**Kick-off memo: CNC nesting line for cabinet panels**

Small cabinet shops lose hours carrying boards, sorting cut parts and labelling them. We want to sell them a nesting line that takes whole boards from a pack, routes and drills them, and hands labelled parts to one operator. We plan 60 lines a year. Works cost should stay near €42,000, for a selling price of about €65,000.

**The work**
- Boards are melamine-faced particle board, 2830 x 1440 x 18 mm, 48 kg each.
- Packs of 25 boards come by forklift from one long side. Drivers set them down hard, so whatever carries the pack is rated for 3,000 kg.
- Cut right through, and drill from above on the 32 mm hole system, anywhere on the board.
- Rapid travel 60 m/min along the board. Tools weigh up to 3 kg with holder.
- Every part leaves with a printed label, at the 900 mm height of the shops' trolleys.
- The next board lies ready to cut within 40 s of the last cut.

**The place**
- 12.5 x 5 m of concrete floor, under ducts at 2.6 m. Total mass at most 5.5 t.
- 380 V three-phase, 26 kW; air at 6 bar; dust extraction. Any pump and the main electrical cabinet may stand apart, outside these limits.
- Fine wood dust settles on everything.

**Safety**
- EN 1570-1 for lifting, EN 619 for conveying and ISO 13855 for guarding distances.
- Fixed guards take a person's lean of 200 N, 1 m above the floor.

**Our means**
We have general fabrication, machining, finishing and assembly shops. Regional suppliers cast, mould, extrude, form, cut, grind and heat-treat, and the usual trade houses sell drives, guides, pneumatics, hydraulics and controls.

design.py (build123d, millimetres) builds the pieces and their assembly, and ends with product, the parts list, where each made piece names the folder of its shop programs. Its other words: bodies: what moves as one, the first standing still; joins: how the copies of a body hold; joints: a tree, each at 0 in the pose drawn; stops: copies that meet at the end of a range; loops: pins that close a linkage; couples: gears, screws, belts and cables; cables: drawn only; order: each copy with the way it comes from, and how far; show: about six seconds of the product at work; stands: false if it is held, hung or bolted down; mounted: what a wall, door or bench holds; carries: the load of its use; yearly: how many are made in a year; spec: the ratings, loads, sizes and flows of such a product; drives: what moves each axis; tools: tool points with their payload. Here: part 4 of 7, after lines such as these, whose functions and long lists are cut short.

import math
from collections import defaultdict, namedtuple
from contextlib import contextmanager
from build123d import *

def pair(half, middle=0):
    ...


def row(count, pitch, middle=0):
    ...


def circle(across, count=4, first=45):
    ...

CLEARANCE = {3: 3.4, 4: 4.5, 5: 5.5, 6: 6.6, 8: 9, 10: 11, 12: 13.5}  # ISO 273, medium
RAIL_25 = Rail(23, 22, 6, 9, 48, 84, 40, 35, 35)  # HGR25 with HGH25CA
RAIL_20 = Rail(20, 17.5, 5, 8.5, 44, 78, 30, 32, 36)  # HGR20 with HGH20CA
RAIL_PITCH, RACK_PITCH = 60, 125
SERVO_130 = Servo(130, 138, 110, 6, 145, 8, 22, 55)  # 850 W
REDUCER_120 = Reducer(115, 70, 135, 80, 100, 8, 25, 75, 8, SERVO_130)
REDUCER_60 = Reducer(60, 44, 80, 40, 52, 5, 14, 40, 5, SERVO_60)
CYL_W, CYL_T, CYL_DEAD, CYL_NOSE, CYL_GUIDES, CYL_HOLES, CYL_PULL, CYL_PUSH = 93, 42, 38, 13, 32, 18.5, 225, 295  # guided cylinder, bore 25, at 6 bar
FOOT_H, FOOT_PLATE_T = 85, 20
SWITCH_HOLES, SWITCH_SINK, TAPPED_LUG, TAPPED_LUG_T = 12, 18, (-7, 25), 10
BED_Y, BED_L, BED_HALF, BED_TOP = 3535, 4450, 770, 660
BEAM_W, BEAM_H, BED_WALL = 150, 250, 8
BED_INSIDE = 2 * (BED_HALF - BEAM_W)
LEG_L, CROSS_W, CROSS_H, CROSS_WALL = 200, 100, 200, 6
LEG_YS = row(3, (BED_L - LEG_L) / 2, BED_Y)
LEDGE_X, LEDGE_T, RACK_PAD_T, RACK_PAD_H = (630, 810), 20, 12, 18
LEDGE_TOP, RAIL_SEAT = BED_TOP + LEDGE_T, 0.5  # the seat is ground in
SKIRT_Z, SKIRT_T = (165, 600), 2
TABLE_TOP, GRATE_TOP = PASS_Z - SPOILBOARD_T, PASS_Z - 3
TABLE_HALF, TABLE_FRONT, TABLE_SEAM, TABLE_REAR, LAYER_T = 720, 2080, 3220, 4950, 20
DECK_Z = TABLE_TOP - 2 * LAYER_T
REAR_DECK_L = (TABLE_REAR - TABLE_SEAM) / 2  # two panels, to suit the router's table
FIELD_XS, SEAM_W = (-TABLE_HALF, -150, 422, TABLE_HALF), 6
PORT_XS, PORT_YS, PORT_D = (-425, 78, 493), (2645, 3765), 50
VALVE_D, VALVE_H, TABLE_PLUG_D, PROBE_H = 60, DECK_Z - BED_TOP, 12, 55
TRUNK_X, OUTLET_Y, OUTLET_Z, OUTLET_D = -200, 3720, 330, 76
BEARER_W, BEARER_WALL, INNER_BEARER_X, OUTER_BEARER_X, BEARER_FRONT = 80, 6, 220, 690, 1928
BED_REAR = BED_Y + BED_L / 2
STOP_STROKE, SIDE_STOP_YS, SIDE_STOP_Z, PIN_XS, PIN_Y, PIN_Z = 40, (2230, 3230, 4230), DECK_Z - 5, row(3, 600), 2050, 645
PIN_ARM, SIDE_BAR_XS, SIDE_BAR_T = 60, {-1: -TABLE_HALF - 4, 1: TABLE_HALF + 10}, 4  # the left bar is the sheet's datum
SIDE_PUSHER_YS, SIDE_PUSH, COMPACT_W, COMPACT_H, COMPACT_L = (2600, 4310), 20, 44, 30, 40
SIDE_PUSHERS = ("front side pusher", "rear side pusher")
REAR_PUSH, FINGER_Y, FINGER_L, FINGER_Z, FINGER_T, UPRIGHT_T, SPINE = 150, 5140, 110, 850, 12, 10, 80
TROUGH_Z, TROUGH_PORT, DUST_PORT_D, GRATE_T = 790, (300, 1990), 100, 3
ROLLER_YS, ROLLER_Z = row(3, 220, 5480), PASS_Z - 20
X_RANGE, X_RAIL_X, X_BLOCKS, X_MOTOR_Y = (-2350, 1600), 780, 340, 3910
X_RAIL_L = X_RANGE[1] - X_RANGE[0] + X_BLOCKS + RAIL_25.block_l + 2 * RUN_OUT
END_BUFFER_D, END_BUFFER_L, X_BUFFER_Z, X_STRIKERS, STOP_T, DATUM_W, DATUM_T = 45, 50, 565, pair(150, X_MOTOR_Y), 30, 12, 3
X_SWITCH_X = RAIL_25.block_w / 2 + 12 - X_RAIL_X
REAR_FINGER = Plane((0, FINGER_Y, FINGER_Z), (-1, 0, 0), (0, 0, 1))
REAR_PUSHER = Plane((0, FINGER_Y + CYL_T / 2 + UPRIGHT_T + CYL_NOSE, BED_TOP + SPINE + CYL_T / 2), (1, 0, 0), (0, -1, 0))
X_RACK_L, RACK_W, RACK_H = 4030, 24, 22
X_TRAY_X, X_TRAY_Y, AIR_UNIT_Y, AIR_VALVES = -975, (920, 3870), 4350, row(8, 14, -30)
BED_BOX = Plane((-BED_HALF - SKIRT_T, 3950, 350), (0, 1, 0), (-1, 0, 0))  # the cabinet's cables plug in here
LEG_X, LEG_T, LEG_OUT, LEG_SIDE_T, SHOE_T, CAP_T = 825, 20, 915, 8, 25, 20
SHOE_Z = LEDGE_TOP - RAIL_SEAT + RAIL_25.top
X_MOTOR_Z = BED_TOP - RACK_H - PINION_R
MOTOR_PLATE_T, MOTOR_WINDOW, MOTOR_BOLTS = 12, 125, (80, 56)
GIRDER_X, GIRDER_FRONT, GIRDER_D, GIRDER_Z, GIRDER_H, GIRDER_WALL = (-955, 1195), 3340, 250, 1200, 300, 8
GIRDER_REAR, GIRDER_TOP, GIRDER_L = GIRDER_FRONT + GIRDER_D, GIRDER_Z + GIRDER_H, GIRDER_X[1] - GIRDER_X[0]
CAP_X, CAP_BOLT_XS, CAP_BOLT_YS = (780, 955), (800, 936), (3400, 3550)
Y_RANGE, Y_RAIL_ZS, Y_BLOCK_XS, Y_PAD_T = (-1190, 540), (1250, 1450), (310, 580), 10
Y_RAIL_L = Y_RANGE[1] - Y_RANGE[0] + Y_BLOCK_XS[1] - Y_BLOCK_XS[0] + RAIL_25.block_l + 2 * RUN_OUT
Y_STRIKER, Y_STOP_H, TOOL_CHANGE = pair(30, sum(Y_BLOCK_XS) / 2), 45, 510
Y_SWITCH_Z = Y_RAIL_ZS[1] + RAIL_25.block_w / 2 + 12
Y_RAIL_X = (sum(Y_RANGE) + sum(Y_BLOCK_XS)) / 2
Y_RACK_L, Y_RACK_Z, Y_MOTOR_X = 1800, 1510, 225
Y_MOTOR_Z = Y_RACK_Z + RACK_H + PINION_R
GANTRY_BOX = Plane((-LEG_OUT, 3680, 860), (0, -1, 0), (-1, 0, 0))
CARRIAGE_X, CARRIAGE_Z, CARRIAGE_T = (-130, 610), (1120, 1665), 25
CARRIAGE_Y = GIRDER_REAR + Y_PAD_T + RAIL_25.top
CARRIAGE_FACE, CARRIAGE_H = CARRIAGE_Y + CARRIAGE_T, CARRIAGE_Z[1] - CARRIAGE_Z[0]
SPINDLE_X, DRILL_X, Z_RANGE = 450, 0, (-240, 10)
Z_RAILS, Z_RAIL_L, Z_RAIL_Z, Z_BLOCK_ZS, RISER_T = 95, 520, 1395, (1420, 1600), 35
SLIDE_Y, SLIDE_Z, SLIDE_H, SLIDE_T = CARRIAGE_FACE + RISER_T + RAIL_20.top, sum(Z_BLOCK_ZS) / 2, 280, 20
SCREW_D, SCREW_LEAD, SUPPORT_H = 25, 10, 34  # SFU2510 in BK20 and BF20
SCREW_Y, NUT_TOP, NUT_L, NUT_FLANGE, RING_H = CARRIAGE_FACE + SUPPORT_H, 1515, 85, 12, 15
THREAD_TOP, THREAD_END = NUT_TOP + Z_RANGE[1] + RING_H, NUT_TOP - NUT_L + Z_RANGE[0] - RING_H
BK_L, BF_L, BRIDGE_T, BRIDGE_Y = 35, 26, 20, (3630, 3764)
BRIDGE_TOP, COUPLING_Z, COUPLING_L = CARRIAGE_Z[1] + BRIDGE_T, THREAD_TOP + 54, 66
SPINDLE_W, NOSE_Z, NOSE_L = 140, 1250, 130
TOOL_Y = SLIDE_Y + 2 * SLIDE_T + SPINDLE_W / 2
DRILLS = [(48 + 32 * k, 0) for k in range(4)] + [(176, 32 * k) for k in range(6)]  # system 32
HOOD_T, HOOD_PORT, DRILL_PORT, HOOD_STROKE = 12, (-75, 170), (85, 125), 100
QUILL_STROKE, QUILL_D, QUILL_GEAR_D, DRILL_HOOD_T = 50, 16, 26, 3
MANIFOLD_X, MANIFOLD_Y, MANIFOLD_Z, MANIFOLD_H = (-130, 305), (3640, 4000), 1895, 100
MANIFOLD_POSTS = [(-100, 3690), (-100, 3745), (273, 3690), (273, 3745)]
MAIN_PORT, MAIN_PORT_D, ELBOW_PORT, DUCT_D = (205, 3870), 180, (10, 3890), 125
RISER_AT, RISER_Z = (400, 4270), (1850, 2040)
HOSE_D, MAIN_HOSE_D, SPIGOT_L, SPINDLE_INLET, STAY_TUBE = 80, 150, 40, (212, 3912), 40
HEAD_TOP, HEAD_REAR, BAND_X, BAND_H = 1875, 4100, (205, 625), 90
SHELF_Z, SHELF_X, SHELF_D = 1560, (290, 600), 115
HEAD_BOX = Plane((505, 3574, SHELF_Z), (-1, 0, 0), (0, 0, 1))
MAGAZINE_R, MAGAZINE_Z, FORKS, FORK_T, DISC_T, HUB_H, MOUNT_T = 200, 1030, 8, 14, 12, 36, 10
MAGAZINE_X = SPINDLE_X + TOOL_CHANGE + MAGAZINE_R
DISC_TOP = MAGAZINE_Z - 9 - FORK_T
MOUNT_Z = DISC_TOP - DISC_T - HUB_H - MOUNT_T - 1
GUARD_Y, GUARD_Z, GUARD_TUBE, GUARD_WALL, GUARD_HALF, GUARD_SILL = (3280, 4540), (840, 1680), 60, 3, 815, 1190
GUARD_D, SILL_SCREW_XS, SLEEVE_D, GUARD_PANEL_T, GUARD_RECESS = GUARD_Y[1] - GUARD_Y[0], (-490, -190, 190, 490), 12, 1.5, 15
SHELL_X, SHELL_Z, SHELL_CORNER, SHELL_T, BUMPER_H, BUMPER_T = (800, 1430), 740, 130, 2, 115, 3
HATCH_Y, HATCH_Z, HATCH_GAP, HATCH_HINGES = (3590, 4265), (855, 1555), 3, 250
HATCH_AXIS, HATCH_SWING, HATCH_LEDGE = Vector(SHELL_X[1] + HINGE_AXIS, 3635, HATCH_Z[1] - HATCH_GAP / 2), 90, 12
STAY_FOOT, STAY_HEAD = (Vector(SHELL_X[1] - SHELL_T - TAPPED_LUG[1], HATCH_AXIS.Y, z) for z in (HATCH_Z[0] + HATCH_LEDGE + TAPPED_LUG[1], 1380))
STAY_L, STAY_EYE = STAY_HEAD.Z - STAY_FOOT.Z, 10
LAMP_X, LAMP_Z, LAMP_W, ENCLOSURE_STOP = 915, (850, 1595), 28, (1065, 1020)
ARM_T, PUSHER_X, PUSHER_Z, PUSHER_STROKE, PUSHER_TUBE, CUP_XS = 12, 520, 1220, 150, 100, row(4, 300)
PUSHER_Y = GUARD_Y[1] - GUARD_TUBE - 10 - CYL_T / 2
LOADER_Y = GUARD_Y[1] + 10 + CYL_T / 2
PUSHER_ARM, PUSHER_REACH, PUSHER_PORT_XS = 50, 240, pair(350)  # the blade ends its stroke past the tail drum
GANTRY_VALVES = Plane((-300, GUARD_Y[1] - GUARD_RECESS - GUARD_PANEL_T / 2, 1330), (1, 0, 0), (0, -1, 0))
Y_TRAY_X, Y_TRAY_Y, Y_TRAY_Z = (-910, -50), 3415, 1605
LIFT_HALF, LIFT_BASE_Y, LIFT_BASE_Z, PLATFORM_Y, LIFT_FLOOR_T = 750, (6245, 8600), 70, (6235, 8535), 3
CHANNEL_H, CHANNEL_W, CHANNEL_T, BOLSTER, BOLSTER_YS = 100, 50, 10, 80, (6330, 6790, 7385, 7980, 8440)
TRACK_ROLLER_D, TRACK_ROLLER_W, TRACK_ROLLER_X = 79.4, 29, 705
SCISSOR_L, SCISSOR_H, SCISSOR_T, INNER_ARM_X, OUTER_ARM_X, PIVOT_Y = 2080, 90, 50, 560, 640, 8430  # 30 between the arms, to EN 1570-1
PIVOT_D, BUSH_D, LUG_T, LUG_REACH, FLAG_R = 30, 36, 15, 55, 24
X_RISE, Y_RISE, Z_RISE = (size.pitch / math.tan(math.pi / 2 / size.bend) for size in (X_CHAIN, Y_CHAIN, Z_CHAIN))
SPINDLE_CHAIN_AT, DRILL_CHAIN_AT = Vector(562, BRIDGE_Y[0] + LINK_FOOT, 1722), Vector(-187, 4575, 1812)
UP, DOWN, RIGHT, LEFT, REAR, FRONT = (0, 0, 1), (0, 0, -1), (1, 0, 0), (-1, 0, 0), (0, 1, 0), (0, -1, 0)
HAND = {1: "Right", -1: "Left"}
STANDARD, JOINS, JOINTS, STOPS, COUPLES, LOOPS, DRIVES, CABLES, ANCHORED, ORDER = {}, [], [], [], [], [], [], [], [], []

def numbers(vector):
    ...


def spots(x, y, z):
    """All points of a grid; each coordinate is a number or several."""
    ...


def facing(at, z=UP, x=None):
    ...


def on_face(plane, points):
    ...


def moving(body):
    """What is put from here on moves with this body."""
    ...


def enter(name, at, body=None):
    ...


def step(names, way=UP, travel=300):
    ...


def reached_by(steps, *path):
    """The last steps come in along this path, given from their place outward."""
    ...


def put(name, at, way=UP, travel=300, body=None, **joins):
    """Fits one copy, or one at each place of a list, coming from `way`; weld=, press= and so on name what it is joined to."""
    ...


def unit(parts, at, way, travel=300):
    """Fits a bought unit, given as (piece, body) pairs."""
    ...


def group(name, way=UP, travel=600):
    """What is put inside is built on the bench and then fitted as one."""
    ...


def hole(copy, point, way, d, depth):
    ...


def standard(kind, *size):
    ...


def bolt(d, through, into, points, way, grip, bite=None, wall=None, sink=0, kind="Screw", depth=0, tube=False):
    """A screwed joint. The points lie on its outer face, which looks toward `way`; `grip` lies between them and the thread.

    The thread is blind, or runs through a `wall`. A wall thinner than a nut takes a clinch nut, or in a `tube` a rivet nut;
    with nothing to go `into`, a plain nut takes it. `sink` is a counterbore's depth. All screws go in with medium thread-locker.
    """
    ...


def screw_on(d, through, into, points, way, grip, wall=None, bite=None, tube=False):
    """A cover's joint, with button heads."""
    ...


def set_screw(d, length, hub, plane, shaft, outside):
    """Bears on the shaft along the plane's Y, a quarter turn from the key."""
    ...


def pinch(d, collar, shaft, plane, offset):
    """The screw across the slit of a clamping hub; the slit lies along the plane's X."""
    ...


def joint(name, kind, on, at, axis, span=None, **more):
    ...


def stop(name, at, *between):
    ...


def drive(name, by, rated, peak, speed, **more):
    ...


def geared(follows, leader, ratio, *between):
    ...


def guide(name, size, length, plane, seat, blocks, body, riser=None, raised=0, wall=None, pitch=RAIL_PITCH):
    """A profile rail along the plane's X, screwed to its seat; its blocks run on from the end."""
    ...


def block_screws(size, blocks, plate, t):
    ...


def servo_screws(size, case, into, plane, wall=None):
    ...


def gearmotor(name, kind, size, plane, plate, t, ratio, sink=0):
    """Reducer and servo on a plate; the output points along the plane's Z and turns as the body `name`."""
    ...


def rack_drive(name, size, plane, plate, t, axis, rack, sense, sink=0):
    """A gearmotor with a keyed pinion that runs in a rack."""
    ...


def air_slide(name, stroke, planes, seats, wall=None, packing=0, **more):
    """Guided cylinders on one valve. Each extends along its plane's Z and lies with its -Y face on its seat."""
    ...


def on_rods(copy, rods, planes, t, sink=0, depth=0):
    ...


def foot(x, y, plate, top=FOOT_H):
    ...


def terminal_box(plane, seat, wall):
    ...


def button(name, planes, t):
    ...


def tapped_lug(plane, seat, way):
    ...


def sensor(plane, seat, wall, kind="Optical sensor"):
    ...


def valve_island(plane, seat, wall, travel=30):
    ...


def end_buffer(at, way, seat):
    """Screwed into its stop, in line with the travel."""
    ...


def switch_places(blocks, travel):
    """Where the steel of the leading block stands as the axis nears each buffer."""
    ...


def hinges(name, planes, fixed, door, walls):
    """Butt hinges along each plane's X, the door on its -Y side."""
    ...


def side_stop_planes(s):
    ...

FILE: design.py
def front_stop_planes():
    return [facing((x + (PIN_ARM if x < 0 else -PIN_ARM), PIN_Y, PIN_Z), UP, LEFT) for x in PIN_XS]


def side_pusher_planes():
    return [facing((SIDE_BAR_XS[1] + SIDE_BAR_T, y, SIDE_STOP_Z + CYL_NOSE + SIDE_BAR_T + COMPACT_H / 2), LEFT, FRONT) for y in SIDE_PUSHER_YS]

def assemble_bed():
    beam_x, cross_z = BED_HALF - BEAM_W / 2, BED_TOP - CROSS_H / 2
    beams, legs, ledges, pads, bearers, stops = {}, {}, {}, {}, {}, {}
    stop_faces = [(e, y + end + e * END_BUFFER_L) for e, y, end in zip((-1, 1), X_STRIKERS, X_RANGE)]
    plates = []
    for s in HAND:
        beams[s] = put("Bed beam", facing((s * beam_x, BED_Y, BED_TOP - BEAM_H / 2), UP, (s, 0, 0)))
        legs[s] = put("Bed leg", [facing((s * beam_x, y, FOOT_H), UP, (s, 0, 0)) for y in LEG_YS], DOWN, weld=beams[s])
        plates += [(s * (beam_x - 40), y, put("Foot plate", (s * beam_x, y, FOOT_H), DOWN, weld=leg)) for y, leg in zip(LEG_YS, legs[s])]
    sides = list(beams.values())
    for k, y in enumerate(LEG_YS):
        put("Bed tie", (0, y, 190), DOWN, weld=[legs[1][k], legs[-1][k]])
    members = put("Cross member", spots(0, (LEG_YS[0], TABLE_REAR - 150, LEG_YS[2]), cross_z), weld=sides)[1:2]
    members.append(put("Cross member", (0, PIN_Y + (CYL_T + CROSS_W) / 2, cross_z), weld=sides))
    manifolds = put("Vacuum member", spots(0, PORT_YS, cross_z), weld=sides)
    trunk = put("Vacuum trunk", (TRUNK_X, PORT_YS[0], cross_z - CROSS_H), FRONT, 2600, weld=manifolds)
    for y, s in zip(PORT_YS, (-1, 1)):
        put("Trunk cap", (TRUNK_X, y + s * (CROSS_W + 1.5), cross_z - CROSS_H), DOWN, weld=trunk)
    put("Vacuum outlet", (TRUNK_X - CROSS_W / 2, OUTLET_Y, OUTLET_Z), LEFT, 600, weld=trunk)
    for s in HAND:
        with group(HAND[s] + " ledge"):
            ledges[s] = put("Ledge", facing((s * sum(LEDGE_X) / 2, BED_Y, BED_TOP), UP, (s, 0, 0)), weld=beams[s])
            pads[s] = put("Rack pad", facing((s * (BED_HALF + RACK_PAD_T / 2), BED_Y, BED_TOP), UP, (s, 0, 0)), DOWN, weld=ledges[s])
        stops[s] = put("X stop", [facing((s * BED_HALF, y + e * STOP_T / 2, X_BUFFER_Z), UP, (s, 0, 0)) for e, y in stop_faces], (s, 0, 0), weld=beams[s])
        bearers[s * OUTER_BEARER_X] = put("Outer bearer", (s * OUTER_BEARER_X, BEARER_FRONT, (LEDGE_TOP + DECK_Z) / 2), weld=ledges[s])
        bearers[s * INNER_BEARER_X] = put("Inner bearer", (s * INNER_BEARER_X, TABLE_FRONT, (BED_TOP + DECK_Z) / 2), weld=members + manifolds)
    put("Datum strip", [facing((X_RAIL_X - (RAIL_25.wide + DATUM_W) / 2, y, LEDGE_TOP), RIGHT) for y in pair(X_RAIL_L / 4, BED_Y)], weld=ledges[1])
    spine = put("Bed tie", facing((0, BED_REAR - BED_INSIDE / 2, BED_TOP + SPINE / 2), UP, REAR), weld=[members[0], "Cross member-3"])
    trough = put("Dust trough", (0, BEARER_FRONT, TROUGH_Z), weld=[bearers[x] for x in pair(OUTER_BEARER_X)])
    put("Dust port", (*TROUGH_PORT, TROUGH_Z - 50), FRONT, weld=trough)
    for place in plates:
        foot(*place)

    for s in HAND:  # rails, racks and buffers
        out = (s, 0, 0)
        guide("X", RAIL_25, X_RAIL_L, facing((s * X_RAIL_X, BED_Y, LEDGE_TOP - RAIL_SEAT), UP, REAR), ledges[s], pair(X_BLOCKS / 2, X_MOTOR_Y - BED_Y), "gantry", wall=LEDGE_T - RAIL_SEAT)
        for (e, y), end, seat in zip(stop_faces, X_RANGE, stops[s]):
            stop("gantry", end, f"Leg plate-{1 if s > 0 else 2}", end_buffer((s * (LEG_X + LEG_T / 2), y, X_BUFFER_Z), (0, -e, 0), seat))
        face = BED_HALF + RACK_PAD_T + RACK_W
        rack = put("X rack", facing((s * (face - RACK_W / 2), BED_Y, BED_TOP), UP, out), out)
        bolt(6, rack, pads[s], spots(s * face, row(X_RACK_L // RACK_PITCH, RACK_PITCH, BED_Y), BED_TOP - 9), out, RACK_W, wall=RACK_PAD_T, sink=7)

    for y in switch_places(pair(X_BLOCKS / 2, X_MOTOR_Y), X_RANGE):
        sensor(facing((X_SWITCH_X, y, LEDGE_TOP), UP, REAR), ledges[-1], None, "Limit switch")
    planes = front_stop_planes()
    rods = air_slide("front stops", STOP_STROKE, planes, [members[1]] * 3, CROSS_WALL)
    moving("front stops")
    for x, rod_copy, plane in zip(PIN_XS, rods, planes):
        bar = put("Pin bar", facing(plane.origin + (0, 0, CYL_NOSE), UP, (x - plane.origin.X, 0, 0)), FRONT)
        on_rods(bar, [rod_copy], [plane], 10)
        bolt(8, bar, put("Stop pin", (x, PIN_Y, PIN_Z + CYL_NOSE + 10)), [(x, PIN_Y, PIN_Z + CYL_NOSE)], DOWN, 10, 15)
    moving("frame")
    rods = air_slide("rear pusher", REAR_PUSH, [REAR_PUSHER], [spine], 6, after={"rear finger": STOP_STROKE})
    moving("rear pusher")
    upright = put("Finger upright", (0, FINGER_Y + (CYL_T + UPRIGHT_T) / 2, FINGER_Z))
    on_rods(upright, rods, [REAR_PUSHER], UPRIGHT_T)
    rods = air_slide("rear finger", STOP_STROKE, [REAR_FINGER], [upright], UPRIGHT_T)
    moving("rear finger")
    on_rods(put("Rear finger", (0, FINGER_Y, FINGER_Z + CYL_NOSE)), rods, [REAR_FINGER], FINGER_T)
    moving("frame")
    for s in HAND:
        air_slide(HAND[s].lower() + " stops", STOP_STROKE, side_stop_planes(s), [bearers[s * OUTER_BEARER_X]] * 3, BEARER_WALL)
    grate = put("Dust grate", (0, BEARER_FRONT - GRATE_T, GRATE_TOP - GRATE_T))
    screw_on(5, grate, trough, spots(row(4, 380), BEARER_FRONT - GRATE_T, GRATE_TOP - 31), FRONT, GRATE_T, 2)

    for y, manifold in zip(PORT_YS, manifolds):  # vacuum table
        for x in PORT_XS:
            valve = put("Zone valve", (x, y, BED_TOP))
            bolt(6, valve, manifold, spots(pair(45, x), pair(27, y), BED_TOP + 10), UP, 10, wall=CROSS_WALL)
    decks, screws = [], []
    for name, y, long in (("Front", TABLE_FRONT, TABLE_SEAM - TABLE_FRONT), ("Middle", TABLE_SEAM, REAR_DECK_L), ("Rear", TABLE_SEAM + REAR_DECK_L, REAR_DECK_L)):
        decks.append(put(name + " deck", (0, y, DECK_Z)))
        for x, bearer in bearers.items():
            screws += spots(x, pair(long / 2 - 110, y + long / 2), DECK_Z + LAYER_T)
            bolt(6, decks[-1], bearer, screws[-2:], UP, LAYER_T, wall=BEARER_WALL, sink=7)
    for name, port_x, left, right in zip(("left", "middle", "right"), PORT_XS, FIELD_XS, FIELD_XS[1:]):
        for rear, end in enumerate(("Front", "Rear")):
            field = put(f"{end} {name} field", (port_x, PORT_YS[rear], DECK_Z + LAYER_T), glue=decks[1:] if rear else decks[0])
            plugs = [(x, y, TABLE_TOP) for x, y, _ in screws if left < x < right and (y > TABLE_SEAM) == rear]
            for at in plugs:
                hole(field, at, UP, TABLE_PLUG_D, LAYER_T)
            put("Table plug", plugs, UP, 20, press=field)

    inner, angles = OUTER_BEARER_X - BEARER_W / 2, {}  # transfer rollers and tool probe
    for s in HAND:
        angles[s] = put("Roller angle", facing((s * inner, ROLLER_YS[1], DECK_Z), UP, (s, 0, 0)))
        bolt(6, angles[s], bearers[s * OUTER_BEARER_X], spots(s * (inner + 25), pair(220, ROLLER_YS[1]), DECK_Z + 4), UP, 4, 10, BEARER_WALL)
    for k, y in enumerate(ROLLER_YS, 1):
        axle, _ = unit([("Roller axle", None), ("Roller tube", f"roller {k}")], (0, y, ROLLER_Z), UP)
        joint(f"roller {k}", "hinge", "frame", (0, y, ROLLER_Z), RIGHT)
        for s in HAND:
            screw_on(8, angles[s], axle, [(s * (inner + 4), y, ROLLER_Z)], (s, 0, 0), 4)
    probe = put("Tool probe", (OUTER_BEARER_X, TABLE_REAR + 55, DECK_Z))
    bolt(5, probe, bearers[OUTER_BEARER_X], spots(OUTER_BEARER_X, pair(26, TABLE_REAR + 55), DECK_Z + 8), UP, 8, wall=BEARER_WALL)

    for s in HAND:  # skirts and end panels
        for e, k in ((-1, 0), (1, 2)):
            name = "Connector skirt" if (s, e) == (-1, 1) else "Bed skirt"
            skirt = put(name, facing((s * (BED_HALF + SKIRT_T / 2), BED_Y + e * BED_L / 2, SKIRT_Z[1]), UP, (-e, 0, 0)), (s, 0, 0))
            face = s * (BED_HALF + SKIRT_T)
            screw_on(5, skirt, beams[s], spots(face, tuple(BED_Y + e * y for y in (50, 1090, 2130)), 530), (s, 0, 0), SKIRT_T, BED_WALL)
            screw_on(5, skirt, legs[s][k], [(face, LEG_YS[k] + e * 50, 200)], (s, 0, 0), SKIRT_T, BED_WALL)
            screw_on(5, skirt, legs[s][1], [(face, BED_Y + e * 50, 200)], (s, 0, 0), SKIRT_T, BED_WALL)
    for e, k in ((-1, 0), (1, 2)):
        panel = put("Bed end panel", (0, BED_Y + e * (BED_L + SKIRT_T) / 2, SKIRT_Z[1]), (0, e, 0))
        for s in HAND:
            screw_on(5, panel, legs[s][k], spots(s * beam_x, BED_Y + e * (BED_L / 2 + SKIRT_T), (220, 380)), (0, e, 0), SKIRT_T, BED_WALL)
    wall = -BED_HALF - SKIRT_T
    terminal_box(BED_BOX, "Connector skirt-1", SKIRT_T)
    screw_on(5, put("Air unit", facing((wall, AIR_UNIT_Y, 330), LEFT, FRONT), LEFT), "Connector skirt-1", spots(wall - 8, pair(100, AIR_UNIT_Y), pair(22, 330)), LEFT, 8, SKIRT_T)


def motor_plate(name, plane, seat, t, axis, rack, sense):
    """A large rack drive, built on its plate and then set into mesh."""
    with group(name + " drive", -plane.z_dir, 200):
        plate = put("Motor plate", plane)
        motor = rack_drive(name, REDUCER_120, plane, plate, MOTOR_PLATE_T, axis, rack, sense)
    bolt(8, [], seat, on_face(plane, spots(pair(MOTOR_BOLTS[0]), pair(MOTOR_BOLTS[1]), 0)), -plane.z_dir, MOTOR_PLATE_T, 18, t)
    return motor


def assemble_gantry():
    moving("gantry")
    joint("gantry", "slide", "frame", (X_RAIL_X, X_MOTOR_Y, SHOE_Z), REAR, X_RANGE)
    caps, pads = {}, {}
    for s, blocks in ((1, ["Block 25-1", "Block 25-2"]), (-1, ["Block 25-3", "Block 25-4"])):
        out, at = (s, 0, 0), lambda x: (s * x, GIRDER_FRONT, SHOE_Z)
        with group(HAND[s] + " leg"):
            plate = put("Leg plate", at(LEG_X + LEG_T / 2))
            shoe = put("Leg shoe", facing((s * LEG_X, X_MOTOR_Y, SHOE_Z), UP, out), (-s, 0, 0), weld=plate)
            webs = [put(name, at((LEG_X + LEG_T + LEG_OUT - LEG_SIDE_T) / 2), out, weld=plate) for name in ("Leg front web", "Leg rear web")]
            side = put("Leg side", at(LEG_OUT - LEG_SIDE_T / 2), out, weld=webs)
            caps[s] = put("Leg cap", facing((s * sum(CAP_X) / 2, GIRDER_FRONT, GIRDER_Z - 1.5 * CAP_T), (0, 0, s), out), weld=[plate, side])
        block_screws(RAIL_25, blocks, shoe, SHOE_T)
        plane = facing((s * (LEG_X + LEG_T + MOTOR_PLATE_T), X_MOTOR_Y, X_MOTOR_Z), (-s, 0, 0), (0, -s, 0))
        motor = motor_plate(HAND[s].lower() + " X pinion", plane, plate, LEG_T, "gantry", f"X rack-{1 if s > 0 else 2}", -s)
    drive("gantry", motor, 3200, 6900, 1000)  # the peak is held to the reducers' 110 N m

    middle, girder_y = sum(GIRDER_X) / 2, GIRDER_FRONT + GIRDER_D / 2
    for s in HAND:
        at = (s * CAP_BOLT_XS[0], sum(CAP_BOLT_YS) / 2, GIRDER_Z - CAP_T)
        hole(caps[s], at, UP, 10, CAP_T)
        put(standard("Dowel", 10, 30), Vector(at) - (0, 0, 18), UP, 40, press=caps[s])
    with group("girder"):
        girder = put("Girder", (middle, girder_y, GIRDER_Z + GIRDER_H / 2))
        for s in HAND:
            for depth in (230, 12):
                put("Girder rib", (middle + s * (GIRDER_L / 2 - depth), girder_y, GIRDER_Z + GIRDER_H / 2), (s, 0, 0), weld=girder)
            pads[s] = put("Girder pad", facing((s * sum(CAP_X) / 2, GIRDER_FRONT, GIRDER_Z - CAP_T / 2), (0, 0, s), (s, 0, 0)), DOWN, weld=girder)
            hole(pads[s], (s * CAP_BOLT_XS[0], sum(CAP_BOLT_YS) / 2, GIRDER_Z), UP, 10.02, CAP_T)
        seats = [put(name + " rail pad", (middle, GIRDER_REAR, z), REAR, weld=girder) for name, z in zip(("Lower", "Upper"), Y_RAIL_ZS)]
        put("Datum strip", (Y_RAIL_X, GIRDER_REAR + Y_PAD_T, Y_RAIL_ZS[0] - (RAIL_25.wide + DATUM_W) / 2), REAR, weld=seats[0])
        stop_faces = [(e, x + end + e * END_BUFFER_L) for e, x, end in zip((-1, 1), Y_STRIKER, Y_RANGE)]
        stops = put("Y stop", [(x + e * STOP_T / 2, GIRDER_REAR, sum(Y_RAIL_ZS) / 2) for e, x in stop_faces], REAR, weld=girder)
    for s in HAND:
        bolt(12, caps[s], pads[s], spots(tuple(s * x for x in CAP_BOLT_XS), CAP_BOLT_YS, GIRDER_Z - 2 * CAP_T), DOWN, CAP_T, 16, CAP_T)
    face = GIRDER_REAR + Y_PAD_T
    for seat, z in zip(seats, Y_RAIL_ZS):
        guide("Y", RAIL_25, Y_RAIL_L, facing((Y_RAIL_X, face, z), REAR), seat, [x - Y_RAIL_X for x in Y_BLOCK_XS], "carriage", wall=Y_PAD_T)
    for (e, x), end, seat in zip(stop_faces, Y_RANGE, stops):
        stop("carriage", end, "Y striker-1", end_buffer((x, (GIRDER_REAR + CARRIAGE_Y) / 2, sum(Y_RAIL_ZS) / 2), (-e, 0, 0), seat))
    for x in switch_places(Y_BLOCK_XS, Y_RANGE):
        sensor(facing((x, face, Y_SWITCH_Z), REAR), seats[1], Y_PAD_T, "Limit switch")
    rack_x = Y_MOTOR_X + sum(Y_RANGE) / 2
    rack = put("Y rack", (rack_x, face, Y_RACK_Z), REAR)
    bolt(6, rack, seats[1], spots(row(Y_RACK_L // RACK_PITCH, RACK_PITCH, rack_x), face + RACK_W, Y_RACK_Z + 8), REAR, RACK_W, wall=Y_PAD_T, sink=7)
    tray = put("Y chain tray", (sum(Y_TRAY_X) / 2, Y_TRAY_Y, GIRDER_TOP))
    screw_on(6, tray, girder, spots(row(3, 300, sum(Y_TRAY_X) / 2 + 75), Y_TRAY_Y + 88, GIRDER_TOP + 3), UP, 3, GIRDER_WALL)
    screw_on(6, put("Lubricator", (950, 3420, GIRDER_TOP)), girder, spots(pair(65, 950), 3420, GIRDER_TOP + 6), UP, 6, GIRDER_WALL)
    terminal_box(GANTRY_BOX, "Leg side-2", LEG_SIDE_T)


def screw_axis(name, x, carriage):
    """Rails and ball screw of one upright slide."""
    screw, blocks, at = name + " screw", [], lambda z: (x, SCREW_Y, z)
    for rail_x in pair(Z_RAILS, x):
        riser = put("Rail riser", (rail_x, CARRIAGE_FACE, Z_RAIL_Z), REAR)
        blocks += guide("Z", RAIL_20, Z_RAIL_L, facing((rail_x, CARRIAGE_FACE + RISER_T, Z_RAIL_Z), REAR, UP), carriage, [z - Z_RAIL_Z for z in Z_BLOCK_ZS], name, riser, RISER_T)
    with group(screw, REAR):
        shaft = enter("Ball screw", at(THREAD_TOP), screw)
        nut = enter("Ball nut", at(NUT_TOP), name)
        step([shaft, nut])
        moving(name)
        housing = put("Nut housing", at(NUT_TOP - NUT_FLANGE), DOWN, 400)
        bolt(6, nut, housing, [(x + dx, SCREW_Y + dy, NUT_TOP) for dx, dy in circle(51)], UP, NUT_FLANGE, 11, sink=6.5)
        moving("carriage")
        rings = [put("Buffer ring", at(THREAD_TOP - RING_H), UP, 120), put("Buffer ring", at(THREAD_END - 0.5), DOWN, 60)]
        fixed, upper = unit([("Fixed support", None), ("Fixed support rings", screw)], at(THREAD_TOP), UP)
        floating, lower = unit([("Floating support", None), ("Floating support ring", screw)], at(THREAD_END - BF_L), DOWN)
        JOINS.extend([[rings[0], fixed, "glue"], [rings[1], floating, "glue"], [upper, shaft, "press"], [lower, shaft, "press"]])
        put("Screw locknut", at(THREAD_TOP + BK_L), UP, 60, screw)
        moving(screw)
        coupling = put("Screw coupling", at(COUPLING_Z), UP, 60)
        pinch(6, coupling, shaft, facing(at(COUPLING_Z + 11)), 18)
        moving("carriage")
    bolt(8, fixed, carriage, spots(pair(35, x), SCREW_Y + 16, pair(9.5, THREAD_TOP + BK_L / 2)), REAR, SUPPORT_H + 16, 15, CARRIAGE_T)
    bolt(8, floating, carriage, spots(pair(35, x), SCREW_Y + 16, THREAD_END - BF_L / 2), REAR, SUPPORT_H + 16, 15, CARRIAGE_T)
    joint(name, "slide", "carriage", (x, SLIDE_Y, SLIDE_Z), UP, Z_RANGE)
    joint(screw, "hinge", "carriage", at(THREAD_TOP), UP)
    geared(screw, name, -360 / SCREW_LEAD, shaft, nut)
    for end, ring in zip(Z_RANGE, rings[::-1]):
        stop(name, end, nut, ring)
    return blocks, housing, coupling


def upright_slide(name, x, blocks, housing, coupling, bridge):
    """Its servo and slide plate."""
    moving("carriage")
    plane = facing((x, SCREW_Y, BRIDGE_TOP), DOWN, REAR if x == DRILL_X else FRONT)
    motor = unit([("Brake servo case", None), ("Brake servo rotor", name + " screw")], plane, UP)
    servo_screws(SERVO_130, motor[0], bridge, plane, BRIDGE_T)
    moving(name + " screw")
    pinch(6, coupling, motor[1], facing((x, SCREW_Y, COUPLING_Z + COUPLING_L - 11)), 18)
    drive(name, motor, 3000, 7800, 500, brake=True)  # 5.4 N m on a lead of 10
    moving(name)
    slide = put("Slide plate", (x, SLIDE_Y, SLIDE_Z), REAR)
    block_screws(RAIL_20, blocks, slide, SLIDE_T)
    bolt(6, slide, housing, spots(pair(35, x), SLIDE_Y + SLIDE_T, pair(15, NUT_TOP - 40)), REAR, SLIDE_T, 12, sink=7)
    return slide


@contextmanager
def on_adapter(name, x, slide, body):
    """The unit named `body` is screwed to an adapter from behind, and both go onto the slide."""
    with group(name, REAR):
        yield
        adapter = put("Adapter plate", (x, SLIDE_Y + SLIDE_T, SLIDE_Z), FRONT)
        bolt(8, adapter, body, spots(pair(45, x), SLIDE_Y + SLIDE_T, row(3, 100, SLIDE_Z + 10)), FRONT, SLIDE_T, 14, sink=9)
    bolt(8, adapter, slide, spots(pair(Z_RAILS, x), SLIDE_Y + 2 * SLIDE_T, row(3, 127, SLIDE_Z)), REAR, SLIDE_T, 15, SLIDE_T, sink=9)


def tool(at, way, **join):
    holder = put("Tool holder", at, way, 90)
    JOINS.extend([holder, other, kind] for kind, other in join.items())


def assemble_head():
    moving("carriage")
    joint("carriage", "slide", "gantry", (SPINDLE_X, CARRIAGE_Y, Y_RAIL_ZS[0]), RIGHT, Y_RANGE)
    carriage = put("Carriage plate", (0, CARRIAGE_Y, CARRIAGE_Z[0]), REAR)
    block_screws(RAIL_25, [f"Block 25-{k}" for k in (5, 6, 7, 8)], carriage, CARRIAGE_T)
    at = Vector(sum(Y_STRIKER) / 2, CARRIAGE_Y, sum(Y_RAIL_ZS) / 2)
    bolt(8, carriage, put("Y striker", at, RIGHT, 250), spots(pair(18, at.X), CARRIAGE_FACE, pair(13, at.Z)), REAR, CARRIAGE_T, 14, sink=13)
    axes = {name: (x, *screw_axis(name, x, carriage)) for name, x in (("spindle slide", SPINDLE_X), ("drill slide", DRILL_X))}
    plane = facing((Y_MOTOR_X, CARRIAGE_FACE + MOTOR_PLATE_T, Y_MOTOR_Z), FRONT, DOWN)
    drive("carriage", motor_plate("Y pinion", plane, carriage, CARRIAGE_T, "carriage", "Y rack-1", -1), 1600, 3450, 1000)
    with group("motor bridge"):
        bridge = put("Motor bridge", (0, SCREW_Y, CARRIAGE_Z[1]))
        posts = put("Manifold post", [(x, y, BRIDGE_TOP) for x, y in MANIFOLD_POSTS])
        for post, (x, y) in zip(posts, MANIFOLD_POSTS):
            bolt(8, bridge, post, [(x, y, CARRIAGE_Z[1])], DOWN, BRIDGE_T, 14, sink=9)
    bolt(8, bridge, carriage, spots((-115, -78, 78, 125, 325, 372, 528, 585), CARRIAGE_Y + CARRIAGE_T / 2, BRIDGE_TOP), UP, BRIDGE_T, 14, sink=9)
    slides = {name: upright_slide(name, *parts, bridge) for name, parts in axes.items()}

    moving("spindle slide")
    nose = Vector(SPINDLE_X, TOOL_Y, NOSE_Z)
    with on_adapter("spindle unit", SPINDLE_X, slides["spindle slide"], "Spindle body-1"):
        spindle = unit([("Spindle body", None), ("Spindle shaft", "spindle"), ("Drawbar collet", "spindle")], nose, UP)
    joint("spindle", "hinge", "spindle slide", nose, DOWN)
    drive("spindle", spindle[:2], 7.5, 9, 144000)
    hood_z = NOSE_Z + 5 + HOOD_T
    planes = [facing((SPINDLE_X + (SPINDLE_W + CYL_T) / 2, TOOL_Y, hood_z + HOOD_STROKE + CYL_NOSE), DOWN, REAR)]
    rods = air_slide("brush hood", HOOD_STROKE, planes, [spindle[0]])
    moving("brush hood")
    with group("hood", DOWN, 150):
        top = nose + (0, 0, 5 + HOOD_T + HOOD_STROKE)
        hood = put("Hood plate", top)
        put("Hood spigot", top + HOOD_PORT, glue=hood)
        put("Hood brush", top - (0, 0, HOOD_T), DOWN, glue=hood)
    on_rods(hood, rods, planes, HOOD_T, 6.5)
    moving("spindle")
    tool(nose, DOWN, clamp=spindle[2])

    moving("drill slide")
    base = Vector(DRILL_X, TOOL_Y, NOSE_Z)
    with on_adapter("drill unit", DRILL_X, slides["drill slide"], "Drill block-1"):
        parts = [enter("Drill block", base), enter("Drill rotor", base, "drill motor")]
        parts += [enter(HAND[(-1) ** k] + "-hand gear", base + at, f"drill {k}") for k, at in enumerate(DRILLS, 1)]
        quills = [enter("Drill quill", base + at, f"drill {k} feed") for k, at in enumerate(DRILLS, 1)]
        step(parts + quills)
        hood = put("Drill hood", base, DOWN, 100)
        screw_on(5, hood, parts[0], on_face(facing(base), [(x, y, -DRILL_HOOD_T) for x, y in ((40, -30), (195, -30), (145, 176), (40, 32))]), DOWN, DRILL_HOOD_T)
        put("Drill brush", base - (0, 0, DRILL_HOOD_T), DOWN, 100, glue=hood)
        nozzle = put("Drill nozzle", base + DRILL_PORT, REAR)
        for z in (25, 100):
            hole(nozzle, base + DRILL_PORT + (-40, 0, z), LEFT, 12, 4)  # the driver's way in
            screw_on(5, nozzle, parts[0], [base + DRILL_PORT + (37.7, 0, z)], LEFT, 2.3)
            reached_by(1, (-100, 0, 0))
    joint("drill motor", "hinge", "drill slide", base, DOWN)
    drive("drill motor", parts[:2], 5.4, 11, 18000)
    for k, at in enumerate(DRILLS, 1):  # each gear turns the next
        joint(f"drill {k}", "hinge", "drill slide", base + at, DOWN)
        geared(f"drill {k}", f"drill {k - 1}" if k > 1 else "drill motor", -1 if k > 1 else -2, parts[k + 1], parts[k])
        joint(f"drill {k} feed", "slide", f"drill {k}", base + at, DOWN, (0, QUILL_STROKE))
        for end in (0, QUILL_STROKE):
            stop(f"drill {k} feed", end, parts[k + 1], quills[k - 1])
        drive(f"drill {k} feed", (parts[k + 1], quills[k - 1]), 105, 225, 250)  # bore 22 at 6 bar
    for s, name, x in ((1, "spindle slide", SPINDLE_X), (-1, "drill slide", DRILL_X)):
        moving(name)
        edge = x + s * (Z_RAILS + 26)
        arm = put(name.capitalize().replace("slide", "chain arm"), (edge, SLIDE_Y, SLIDE_Z + 15), (s, 0, 0))
        screw_on(5, arm, slides[name], spots(edge + 3 * s, SLIDE_Y + SLIDE_T / 2, (SLIDE_Z + 30, SLIDE_Z + 90)), (s, 0, 0), 3, bite=9)

    moving("carriage")  # covers, valves and dust ducts
    shelf = put("Head shelf", (sum(SHELF_X) / 2, CARRIAGE_Y, SHELF_Z), FRONT, 100)
    screw_on(6, shelf, carriage, spots((320, 395, 505, 585), CARRIAGE_Y - 3, SHELF_Z + 80), FRONT, 3, bite=11)
    terminal_box(HEAD_BOX, shelf, 3)
    valve_island(facing((355, 3578, SHELF_Z)), shelf, 3)
    front = put("Head front", (0, BRIDGE_Y[0], CARRIAGE_Z[1]))
    screw_on(5, front, bridge, spots((380, 555, 600), BRIDGE_Y[0] - 3, BRIDGE_TOP - BRIDGE_T / 2), FRONT, 3, bite=7)
    side = put("Head side", (CARRIAGE_X[1], BRIDGE_Y[0], HEAD_TOP), RIGHT)
    screw_on(5, side, bridge, spots(CARRIAGE_X[1] + 3, (3680, 3745), BRIDGE_TOP - BRIDGE_T / 2), RIGHT, 3, bite=9)
    screw_on(5, side, carriage, spots(CARRIAGE_X[1] + 3, CARRIAGE_Y + CARRIAGE_T / 2, 1560), RIGHT, 3, bite=9)
    band = put("Head band", (0, BRIDGE_Y[0] - 6, HEAD_TOP), FRONT)
    screw_on(5, band, front, spots((395, 495), BRIDGE_Y[0] - 6, HEAD_TOP - 70), FRONT, 3, 3)
    corner = Vector(0, MANIFOLD_Y[0], MANIFOLD_Z)
    with group("manifold"):
        floor = put("Manifold floor", corner)
        wall = put("Manifold wall", corner, FRONT, 400, weld=floor)
        put("Hood spigot", (*SPINDLE_INLET, MANIFOLD_Z - SPIGOT_L), DOWN, weld=floor)
        stay = put("Outrigger stay", (MANIFOLD_X[0] + 2 + STAY_TUBE / 2, MANIFOLD_Y[1], MANIFOLD_Z - STAY_TUBE / 2), DOWN, weld=floor)
        top = put("Manifold top", corner + (0, 0, MANIFOLD_H), weld=[wall, floor])
        put("Main dust port", (*MAIN_PORT, MANIFOLD_Z + MANIFOLD_H), weld=top)
        put("Short elbow", (*ELBOW_PORT, MANIFOLD_Z + MANIFOLD_H), weld=top)
        put("Window pane", corner - (0, 5, 0), FRONT, glue=wall)
    for post, (x, y) in zip(posts, MANIFOLD_POSTS):
        screw_on(8, floor, post, [(x, y, MANIFOLD_Z + 2)], UP, 2, bite=14)
    with group("dust riser", REAR):
        bracket = put("Riser bracket", (MANIFOLD_X[1] - 2, MANIFOLD_Y[1], MANIFOLD_Z))
        riser = put("Dust riser", (*RISER_AT, RISER_Z[0]), REAR, weld=bracket)
        put("Long elbow", facing((*RISER_AT, RISER_Z[1]), UP, LEFT), weld=riser)
    outrigger = put("Chain outrigger", (MANIFOLD_X[0] + 2, MANIFOLD_Y[1], MANIFOLD_Z), LEFT)
    for s, copy, x in ((1, bracket, MANIFOLD_X[1] + 1), (-1, outrigger, MANIFOLD_X[0] - 1)):
        screw_on(5, copy, wall, spots(x, pair(40, MANIFOLD_Y[1] - 65), pair(25, MANIFOLD_Z + 45)), (s, 0, 0), 3, 2)
    screw_on(5, outrigger, stay, spots(MANIFOLD_X[0] - 1, pair(100, DRILL_CHAIN_AT.Y - 150), MANIFOLD_Z - STAY_TUBE / 2), LEFT, 3, 2, tube=True)
    bracket = put("Chain bracket", (BAND_X[0] + 40, BRIDGE_Y[0] - 6, Y_TRAY_Z + Y_RISE), FRONT)
    screw_on(5, bracket, band, spots(pair(25, BAND_X[0] + 40), BRIDGE_Y[0] - 9, pair(18, HEAD_TOP - 35)), FRONT, 3, 3)


def assemble_magazine():
    moving("gantry")
    centre = Vector(MAGAZINE_X, TOOL_Y, 0)
    with group("magazine", RIGHT):
        base = put("Magazine foot", (LEG_OUT, TOOL_Y, MOUNT_Z - 165))
        gussets = put("Magazine gusset", spots(LEG_OUT + MOUNT_T, pair(48, TOOL_Y), MOUNT_Z), RIGHT, weld=base)
        mount = put("Magazine mount", centre + (0, 0, MOUNT_Z), weld=gussets)
        plane = facing(centre + (0, 0, MOUNT_Z), UP, FRONT)
        motor, _ = gearmotor("magazine", "Magazine reducer", REDUCER_60, plane, mount, MOUNT_T, 35, 5.5)
        drive("magazine", motor, 40, 64, 360)
        moving("magazine")
        seat = plane.offset(DISC_TOP - DISC_T - MOUNT_Z)
        hub = put("Magazine hub", seat)
        set_screw(6, 10, hub, seat.offset(-24), REDUCER_60.shaft, 36)
        disc = put("Magazine disc", centre + (0, 0, DISC_TOP))
        bolt(6, disc, hub, [centre + (x, y, DISC_TOP) for x, y in circle(60, 6, 0)], UP, DISC_T, wall=12)
        for k, (x, y) in enumerate(circle(2, FORKS, 180), 1):  # the first fork waits for the spindle's tool
            plane = facing(centre + (x * MAGAZINE_R, y * MAGAZINE_R, DISC_TOP), UP, (x, y, 0))
            fork = put("Tool fork", plane)
            bolt(6, fork, disc, on_face(plane, spots((-72, -52), 0, FORK_T)), UP, FORK_T, wall=DISC_T)
            if k > 1:
                tool(plane.origin + (0, 0, MAGAZINE_Z - DISC_TOP), plane.x_dir, snap=fork)
    moving("gantry")
    bolt(8, base, "Leg side-1", spots(LEG_OUT + MOUNT_T, pair(68, TOOL_Y), pair(25, MOUNT_Z - 165)), RIGHT, MOUNT_T, 15, LEG_SIDE_T)


def guard_frame(y, s, sill):
    """Two posts, two rails and a recessed panel; s is the side that faces out."""
    posts = {k: put("Guard post", facing((k * (GUARD_HALF + GUARD_TUBE / 2), y, GUARD_Z[0]), UP, (-s, 0, 0))) for k in HAND}
    rails = [put(piece, (0, y, z), (0, s, 0), weld=list(posts.values())) for piece, z in ((sill, GUARD_SILL + GUARD_TUBE / 2), ("Guard rail", GUARD_Z[1] - GUARD_TUBE / 2))]
    put("Guard panel", (0, y + s * (GUARD_TUBE / 2 - GUARD_RECESS), GUARD_SILL + GUARD_TUBE), (0, s, 0), weld=rails)  # stitch welds
    put("Post cap", (-GUARD_HALF - GUARD_TUBE / 2, y, GUARD_Z[1]), weld=posts[-1])
    return posts, rails

def assemble_guards():
    moving("gantry")
    with group("front guard", FRONT):
        front, rails = guard_frame(GUARD_Y[0] + GUARD_TUBE / 2, -1, "Guard sill")
    points = spots(SILL_SCREW_XS, GUARD_Y[0], GUARD_SILL + 40)
    for at in points:
        hole(rails[0], at, FRONT, SLEEVE_D + 0.2, GUARD_WALL)
    put("Sill sleeve", points, FRONT, 70)
    screw_on(8, rails[0], "Girder-1", points, FRONT, GUARD_TUBE, GIRDER_WALL, 10)
    for s in HAND:
        at = (s * (GUARD_HALF + GUARD_TUBE / 2), GUARD_Y[0], GIRDER_TOP - 40)
        hole(front[s], at, FRONT, 16, GUARD_WALL)  # the driver's way in
        screw_on(8, front[s], "Girder-1", [Vector(at) + (0, GUARD_TUBE - GUARD_WALL, 0)], FRONT, GUARD_WALL, GIRDER_WALL, 13)
    with group("rear guard", REAR):
        rear, rails = guard_frame(GUARD_Y[1] - GUARD_TUBE / 2, 1, "Guard rail")
        arms = {s: put("Guard arm", (s * (LEG_X + LEG_T + ARM_T / 2), GUARD_Y[1] - GUARD_TUBE, GUARD_Z[0]), FRONT, weld=rear[s]) for s in HAND}
        inner = put("Cylinder plate", spots(pair(PUSHER_X), GUARD_Y[1] - GUARD_TUBE - 5, GUARD_SILL + 10), FRONT, weld=rails)
        outer = put("Cylinder plate", spots(pair(PUSHER_X), GUARD_Y[1] + 5, GUARD_SILL + 10), REAR, weld=rails)
    for s, plate in ((1, "Leg plate-1"), (-1, "Leg plate-2")):
        points = [(s * (LEG_X + LEG_T + ARM_T), y, z) for y, z in ((4025, 775), (4115, 775), (4070, 725))]
        for at in points:
            hole(arms[s], at, (s, 0, 0), 12.5, ARM_T)  # oversize, to set the pusher's blade over the table
        screw_on(10, [], plate, points, (s, 0, 0), ARM_T, LEG_T, 18)
    valve_island(GANTRY_VALVES, "Guard panel-2", GUARD_PANEL_T, 70)

    planes = [facing((x, PUSHER_Y, PUSHER_Z), DOWN, RIGHT) for x in pair(PUSHER_X)]
    rods = air_slide("pusher", PUSHER_STROKE, planes, inner, 10)
    moving("pusher")
    under = PUSHER_Z - CYL_NOSE - PUSHER_ARM
    centre = Vector(0, PUSHER_Y - PUSHER_REACH, under - PUSHER_TUBE / 2)
    beams = put("Pusher arm", spots(pair(PUSHER_X), PUSHER_Y, PUSHER_Z - CYL_NOSE), DOWN, 100)
    for beam, rod_copy, plane in zip(beams, rods, planes):
        on_rods(beam, [rod_copy], [plane], PUSHER_ARM, PUSHER_ARM - 15)
    with group("pusher", DOWN, 100):
        duct = put("Pusher duct", centre)
        put("Pusher spigot", [facing(centre + (x, PUSHER_TUBE / 2, 0), REAR) for x in PUSHER_PORT_XS], REAR, glue=duct)
        for s in HAND:
            put("Duct plug", facing(centre + (s * (TABLE_HALF - 5), 0, 0), (s, 0, 0)), (s, 0, 0), press=duct)
        blade = put("Pusher blade", centre - (0, PUSHER_TUBE / 2, 0), FRONT)
        bolt(5, blade, duct, spots(row(7, 220), centre.Y - PUSHER_TUBE / 2 - 10, centre.Z - 22), FRONT, 10, wall=3, tube=True)
    for beam, x in zip(beams, pair(PUSHER_X)):
        bolt(8, duct, beam, spots(x, pair(24, centre.Y), under - 3), DOWN, 3, 14, kind="Button screw", depth=PUSHER_TUBE)
    moving("gantry")
    planes = [facing((x, LOADER_Y, PUSHER_Z), DOWN, LEFT) for x in pair(PUSHER_X)]
    rods = air_slide("loader", PUSHER_STROKE, planes, outer, 10)
    moving("loader")
    with group("loader", REAR):
        bar = put("Loader bar", (0, LOADER_Y, PUSHER_Z - CYL_NOSE))
        for at in spots(CUP_XS, LOADER_Y, PUSHER_Z - CYL_NOSE):
            hole(bar, at, UP, CLEARANCE[12], 15)
            put("Suction cup", Vector(at) - (0, 0, 15), DOWN, 60)
            put(standard("Nut", 12), at, UP, 40)
    on_rods(bar, rods, planes, 15)

    moving("gantry")
    origin, face = Vector(SHELL_X[0], sum(GUARD_Y) / 2, 0), GUARD_Y[0] - SHELL_T
    hatch_at = Vector(SHELL_X[1], sum(HATCH_Y) / 2, sum(HATCH_Z) / 2)
    with group("enclosure", RIGHT, 800):
        shell = put("Enclosure shell", origin + (0, 0, SHELL_Z))
        put("Enclosure rim", origin + (0, 0, GUARD_Z[1]), weld=shell)
        ledge = put("Hatch stop", (SHELL_X[1] - SHELL_T, hatch_at.Y, HATCH_Z[0]), LEFT, weld=shell)
        skirt = put("Enclosure skirt", origin + (0, 0, SHELL_Z + 30 - BUMPER_H), DOWN)
        screw_on(5, skirt, shell, spots(SHELL_X[1] + BUMPER_T + 0.05, row(3, 420, origin.Y), SHELL_Z + 15), RIGHT, BUMPER_T + 0.05, SHELL_T)
        for s in (-1, 1):
            screw_on(5, skirt, shell, spots((900, 1240), origin.Y + s * (GUARD_D / 2 + SHELL_T + BUMPER_T + 0.05), SHELL_Z + 15), (0, s, 0), BUMPER_T + 0.05, SHELL_T)
        put("Status lamp", (LAMP_X, GUARD_Y[0], sum(LAMP_Z) / 2), REAR, glue=shell)
        plane = facing((ENCLOSURE_STOP[0], face, ENCLOSURE_STOP[1]), FRONT)
        put("Button collar", plane, FRONT)
        button("Stop button", [plane.offset(3)], 3 + SHELL_T)
        plane = facing((SHELL_X[1] - SHELL_T - 30.5, hatch_at.Y + 230, HATCH_Z[0] + HATCH_LEDGE), RIGHT, REAR)
        bolt(5, put("Door switch", plane, UP, 40), ledge, on_face(plane, spots(0, 25, pair(SWITCH_HOLES))), UP, 25, wall=3, sink=SWITCH_SINK)
        pivots = [facing(at - (0, STAY_EYE / 2 + 0.2, 0), REAR, way) for at, way in ((STAY_FOOT, DOWN), (STAY_HEAD, RIGHT))]
        tapped_lug(pivots[0], ledge, UP)
        moving("hatch")
        with group("hatch", RIGHT):
            hatch = put("Hatch", hatch_at)
            tapped_lug(pivots[1], hatch, LEFT)
            put("Hatch pane", hatch_at - (SHELL_T, 0, 0), LEFT, glue=hatch)
        moving("gantry")
        planes = [facing((SHELL_X[1], y, HATCH_AXIS.Z), RIGHT, REAR) for y in pair(HATCH_HINGES, hatch_at.Y)]
        axis, _ = hinges("hatch", planes, shell, hatch, (SHELL_T, SHELL_T))
        stay = [enter("Stay tube", STAY_FOOT, "stay tube"), enter("Stay rod", STAY_HEAD, "stay rod")]
        step(stay, LEFT, 100)
        for plane, body in zip(pivots, ("gantry", "hatch")):
            put("Stay screw", plane, REAR, 30, body)
    joint("hatch", "hinge", "gantry", axis, FRONT, (0, HATCH_SWING), holds_by=stay)  # the gas spring holds it up, and past centre shut
    joint("stay tube", "hinge", "gantry", STAY_FOOT, FRONT)
    joint("stay rod", "slide", "stay tube", STAY_HEAD, UP)
    LOOPS.append({"between": ["stay rod", "hatch"], "at": numbers(STAY_HEAD), "axis": list(FRONT)})
    stop("hatch", 0, hatch, ledge)
    stop("hatch", HATCH_SWING, *stay)
    for s, post in ((-1, front[1]), (1, rear[1])):
        screw_on(5, shell, post, spots(GUARD_HALF + GUARD_TUBE / 2, origin.Y + s * (GUARD_D / 2 + SHELL_T), (880, 1300, 1600)), (0, s, 0), SHELL_T, GUARD_WALL, tube=True)

    for s in HAND:  # side stops
        moving(HAND[s].lower() + " stops")
        bar = put("Side stop bar", facing((SIDE_BAR_XS[s], SIDE_STOP_YS[1], SIDE_STOP_Z + CYL_NOSE), UP, (s, 0, 0)), UP, 100)
        on_rods(bar, [f"Cylinder 40 rod-{k + (5 if s > 0 else 8)}" for k in range(3)], side_stop_planes(s), SIDE_BAR_T)
    moving("right stops")
    for name, plane in zip(SIDE_PUSHERS, side_pusher_planes()):
        cylinder = unit([("Compact cylinder body", None), ("Compact cylinder rod", name)], plane, RIGHT)
        reached_by(1, (6, 0, 0), (0, 0, 60))
        bolt(4, cylinder[0], "Side stop bar-1", on_face(plane, spots(pair(16), COMPACT_H / 2, -COMPACT_L / 2)), UP, COMPACT_H, 5, SIDE_BAR_T, 15)
        joint(name, "slide", "right stops", plane.origin, LEFT, (0, SIDE_PUSH), after={"right stops": STOP_STROKE})
        for end in (0, SIDE_PUSH):
            stop(name, end, *cylinder)
        drive(name, cylinder, 140, 188, 100)


def lug_pair(name, at, toward, seat, way, up=UP):
    """Two lugs welded to the seat, either side of an arm or eye; the one at smaller x comes first."""
    across_lift = Vector(toward).cross(Vector(up))
    return put(name, [facing(Vector(at) + (x, 0, 0), up, across_lift) for x in pair((SCISSOR_T + LUG_T + 1) / 2)], way, 100, weld=seat)


def pin(name, at, s, half, seat, wall, flag=REAR):
    """A flag pin pushed in from side s, and the screw that keeps it from turning."""
    plane = facing(Vector(at) + (s * half, 0, 0), (s, 0, 0), flag)
    bolt(6, put(name, plane, plane.z_dir, 140 if name == "Centre pin" else 110), seat, on_face(plane, [(FLAG_R, 0, 6)]), plane.z_dir, 6, 10, wall)


def lift_frame(name, span, z):
    middle = sum(span) / 2
    sides = {s: put(name + " channel", facing((s * LIFT_HALF, middle, z), UP, (-s, 0, 0))) for s in HAND}
    members = put(name + " end", spots(0, pair((span[1] - span[0] - CHANNEL_W) / 2, middle), z), weld=list(sides.values()))
    for s in HAND:
        for y, e in zip(span, (-1, 1)):
            put("Channel cap", facing((s * LIFT_HALF, y - 3 * e, z), UP, (s, 0, 0)), (0, e, 0), 30, weld=sides[s])
    return sides, members


def arm_pair(name, plane, x, tie, tie_at):
    arms = {s: put(name + " arm", Plane(plane.origin + (s * x, 0, 0), plane.x_dir, plane.z_dir)) for s in HAND}
    return arms, put(tie, plane.shift_origin(plane.from_local_coords((0, tie_at, 0))), plane.z_dir, weld=list(arms.values()))


def fit_bushes(plane, x, arms, places):
    for s, arm in arms.items():
        put("Pivot bush", [facing(plane.from_local_coords((0, y, 0)) + (s * x, 0, 0), (s, 0, 0)) for y in places], (s, 0, 0), 60, press=arm)
    return plane.from_local_coords((0, SCISSOR_L, 0))


def fit_rollers(name, arms, x, end):
    for s, arm in arms.items():
        out = Vector(s, 0, 0)
        roller = put("Track roller", facing(end + out * TRACK_ROLLER_X, out))
        reached_by(1, (-38 * s, 0, 0), (0, 0, 200))
        put(name + " stud", facing(end + out * (x + SCISSOR_T / 2), out), -out, 200, press=[arm, roller])
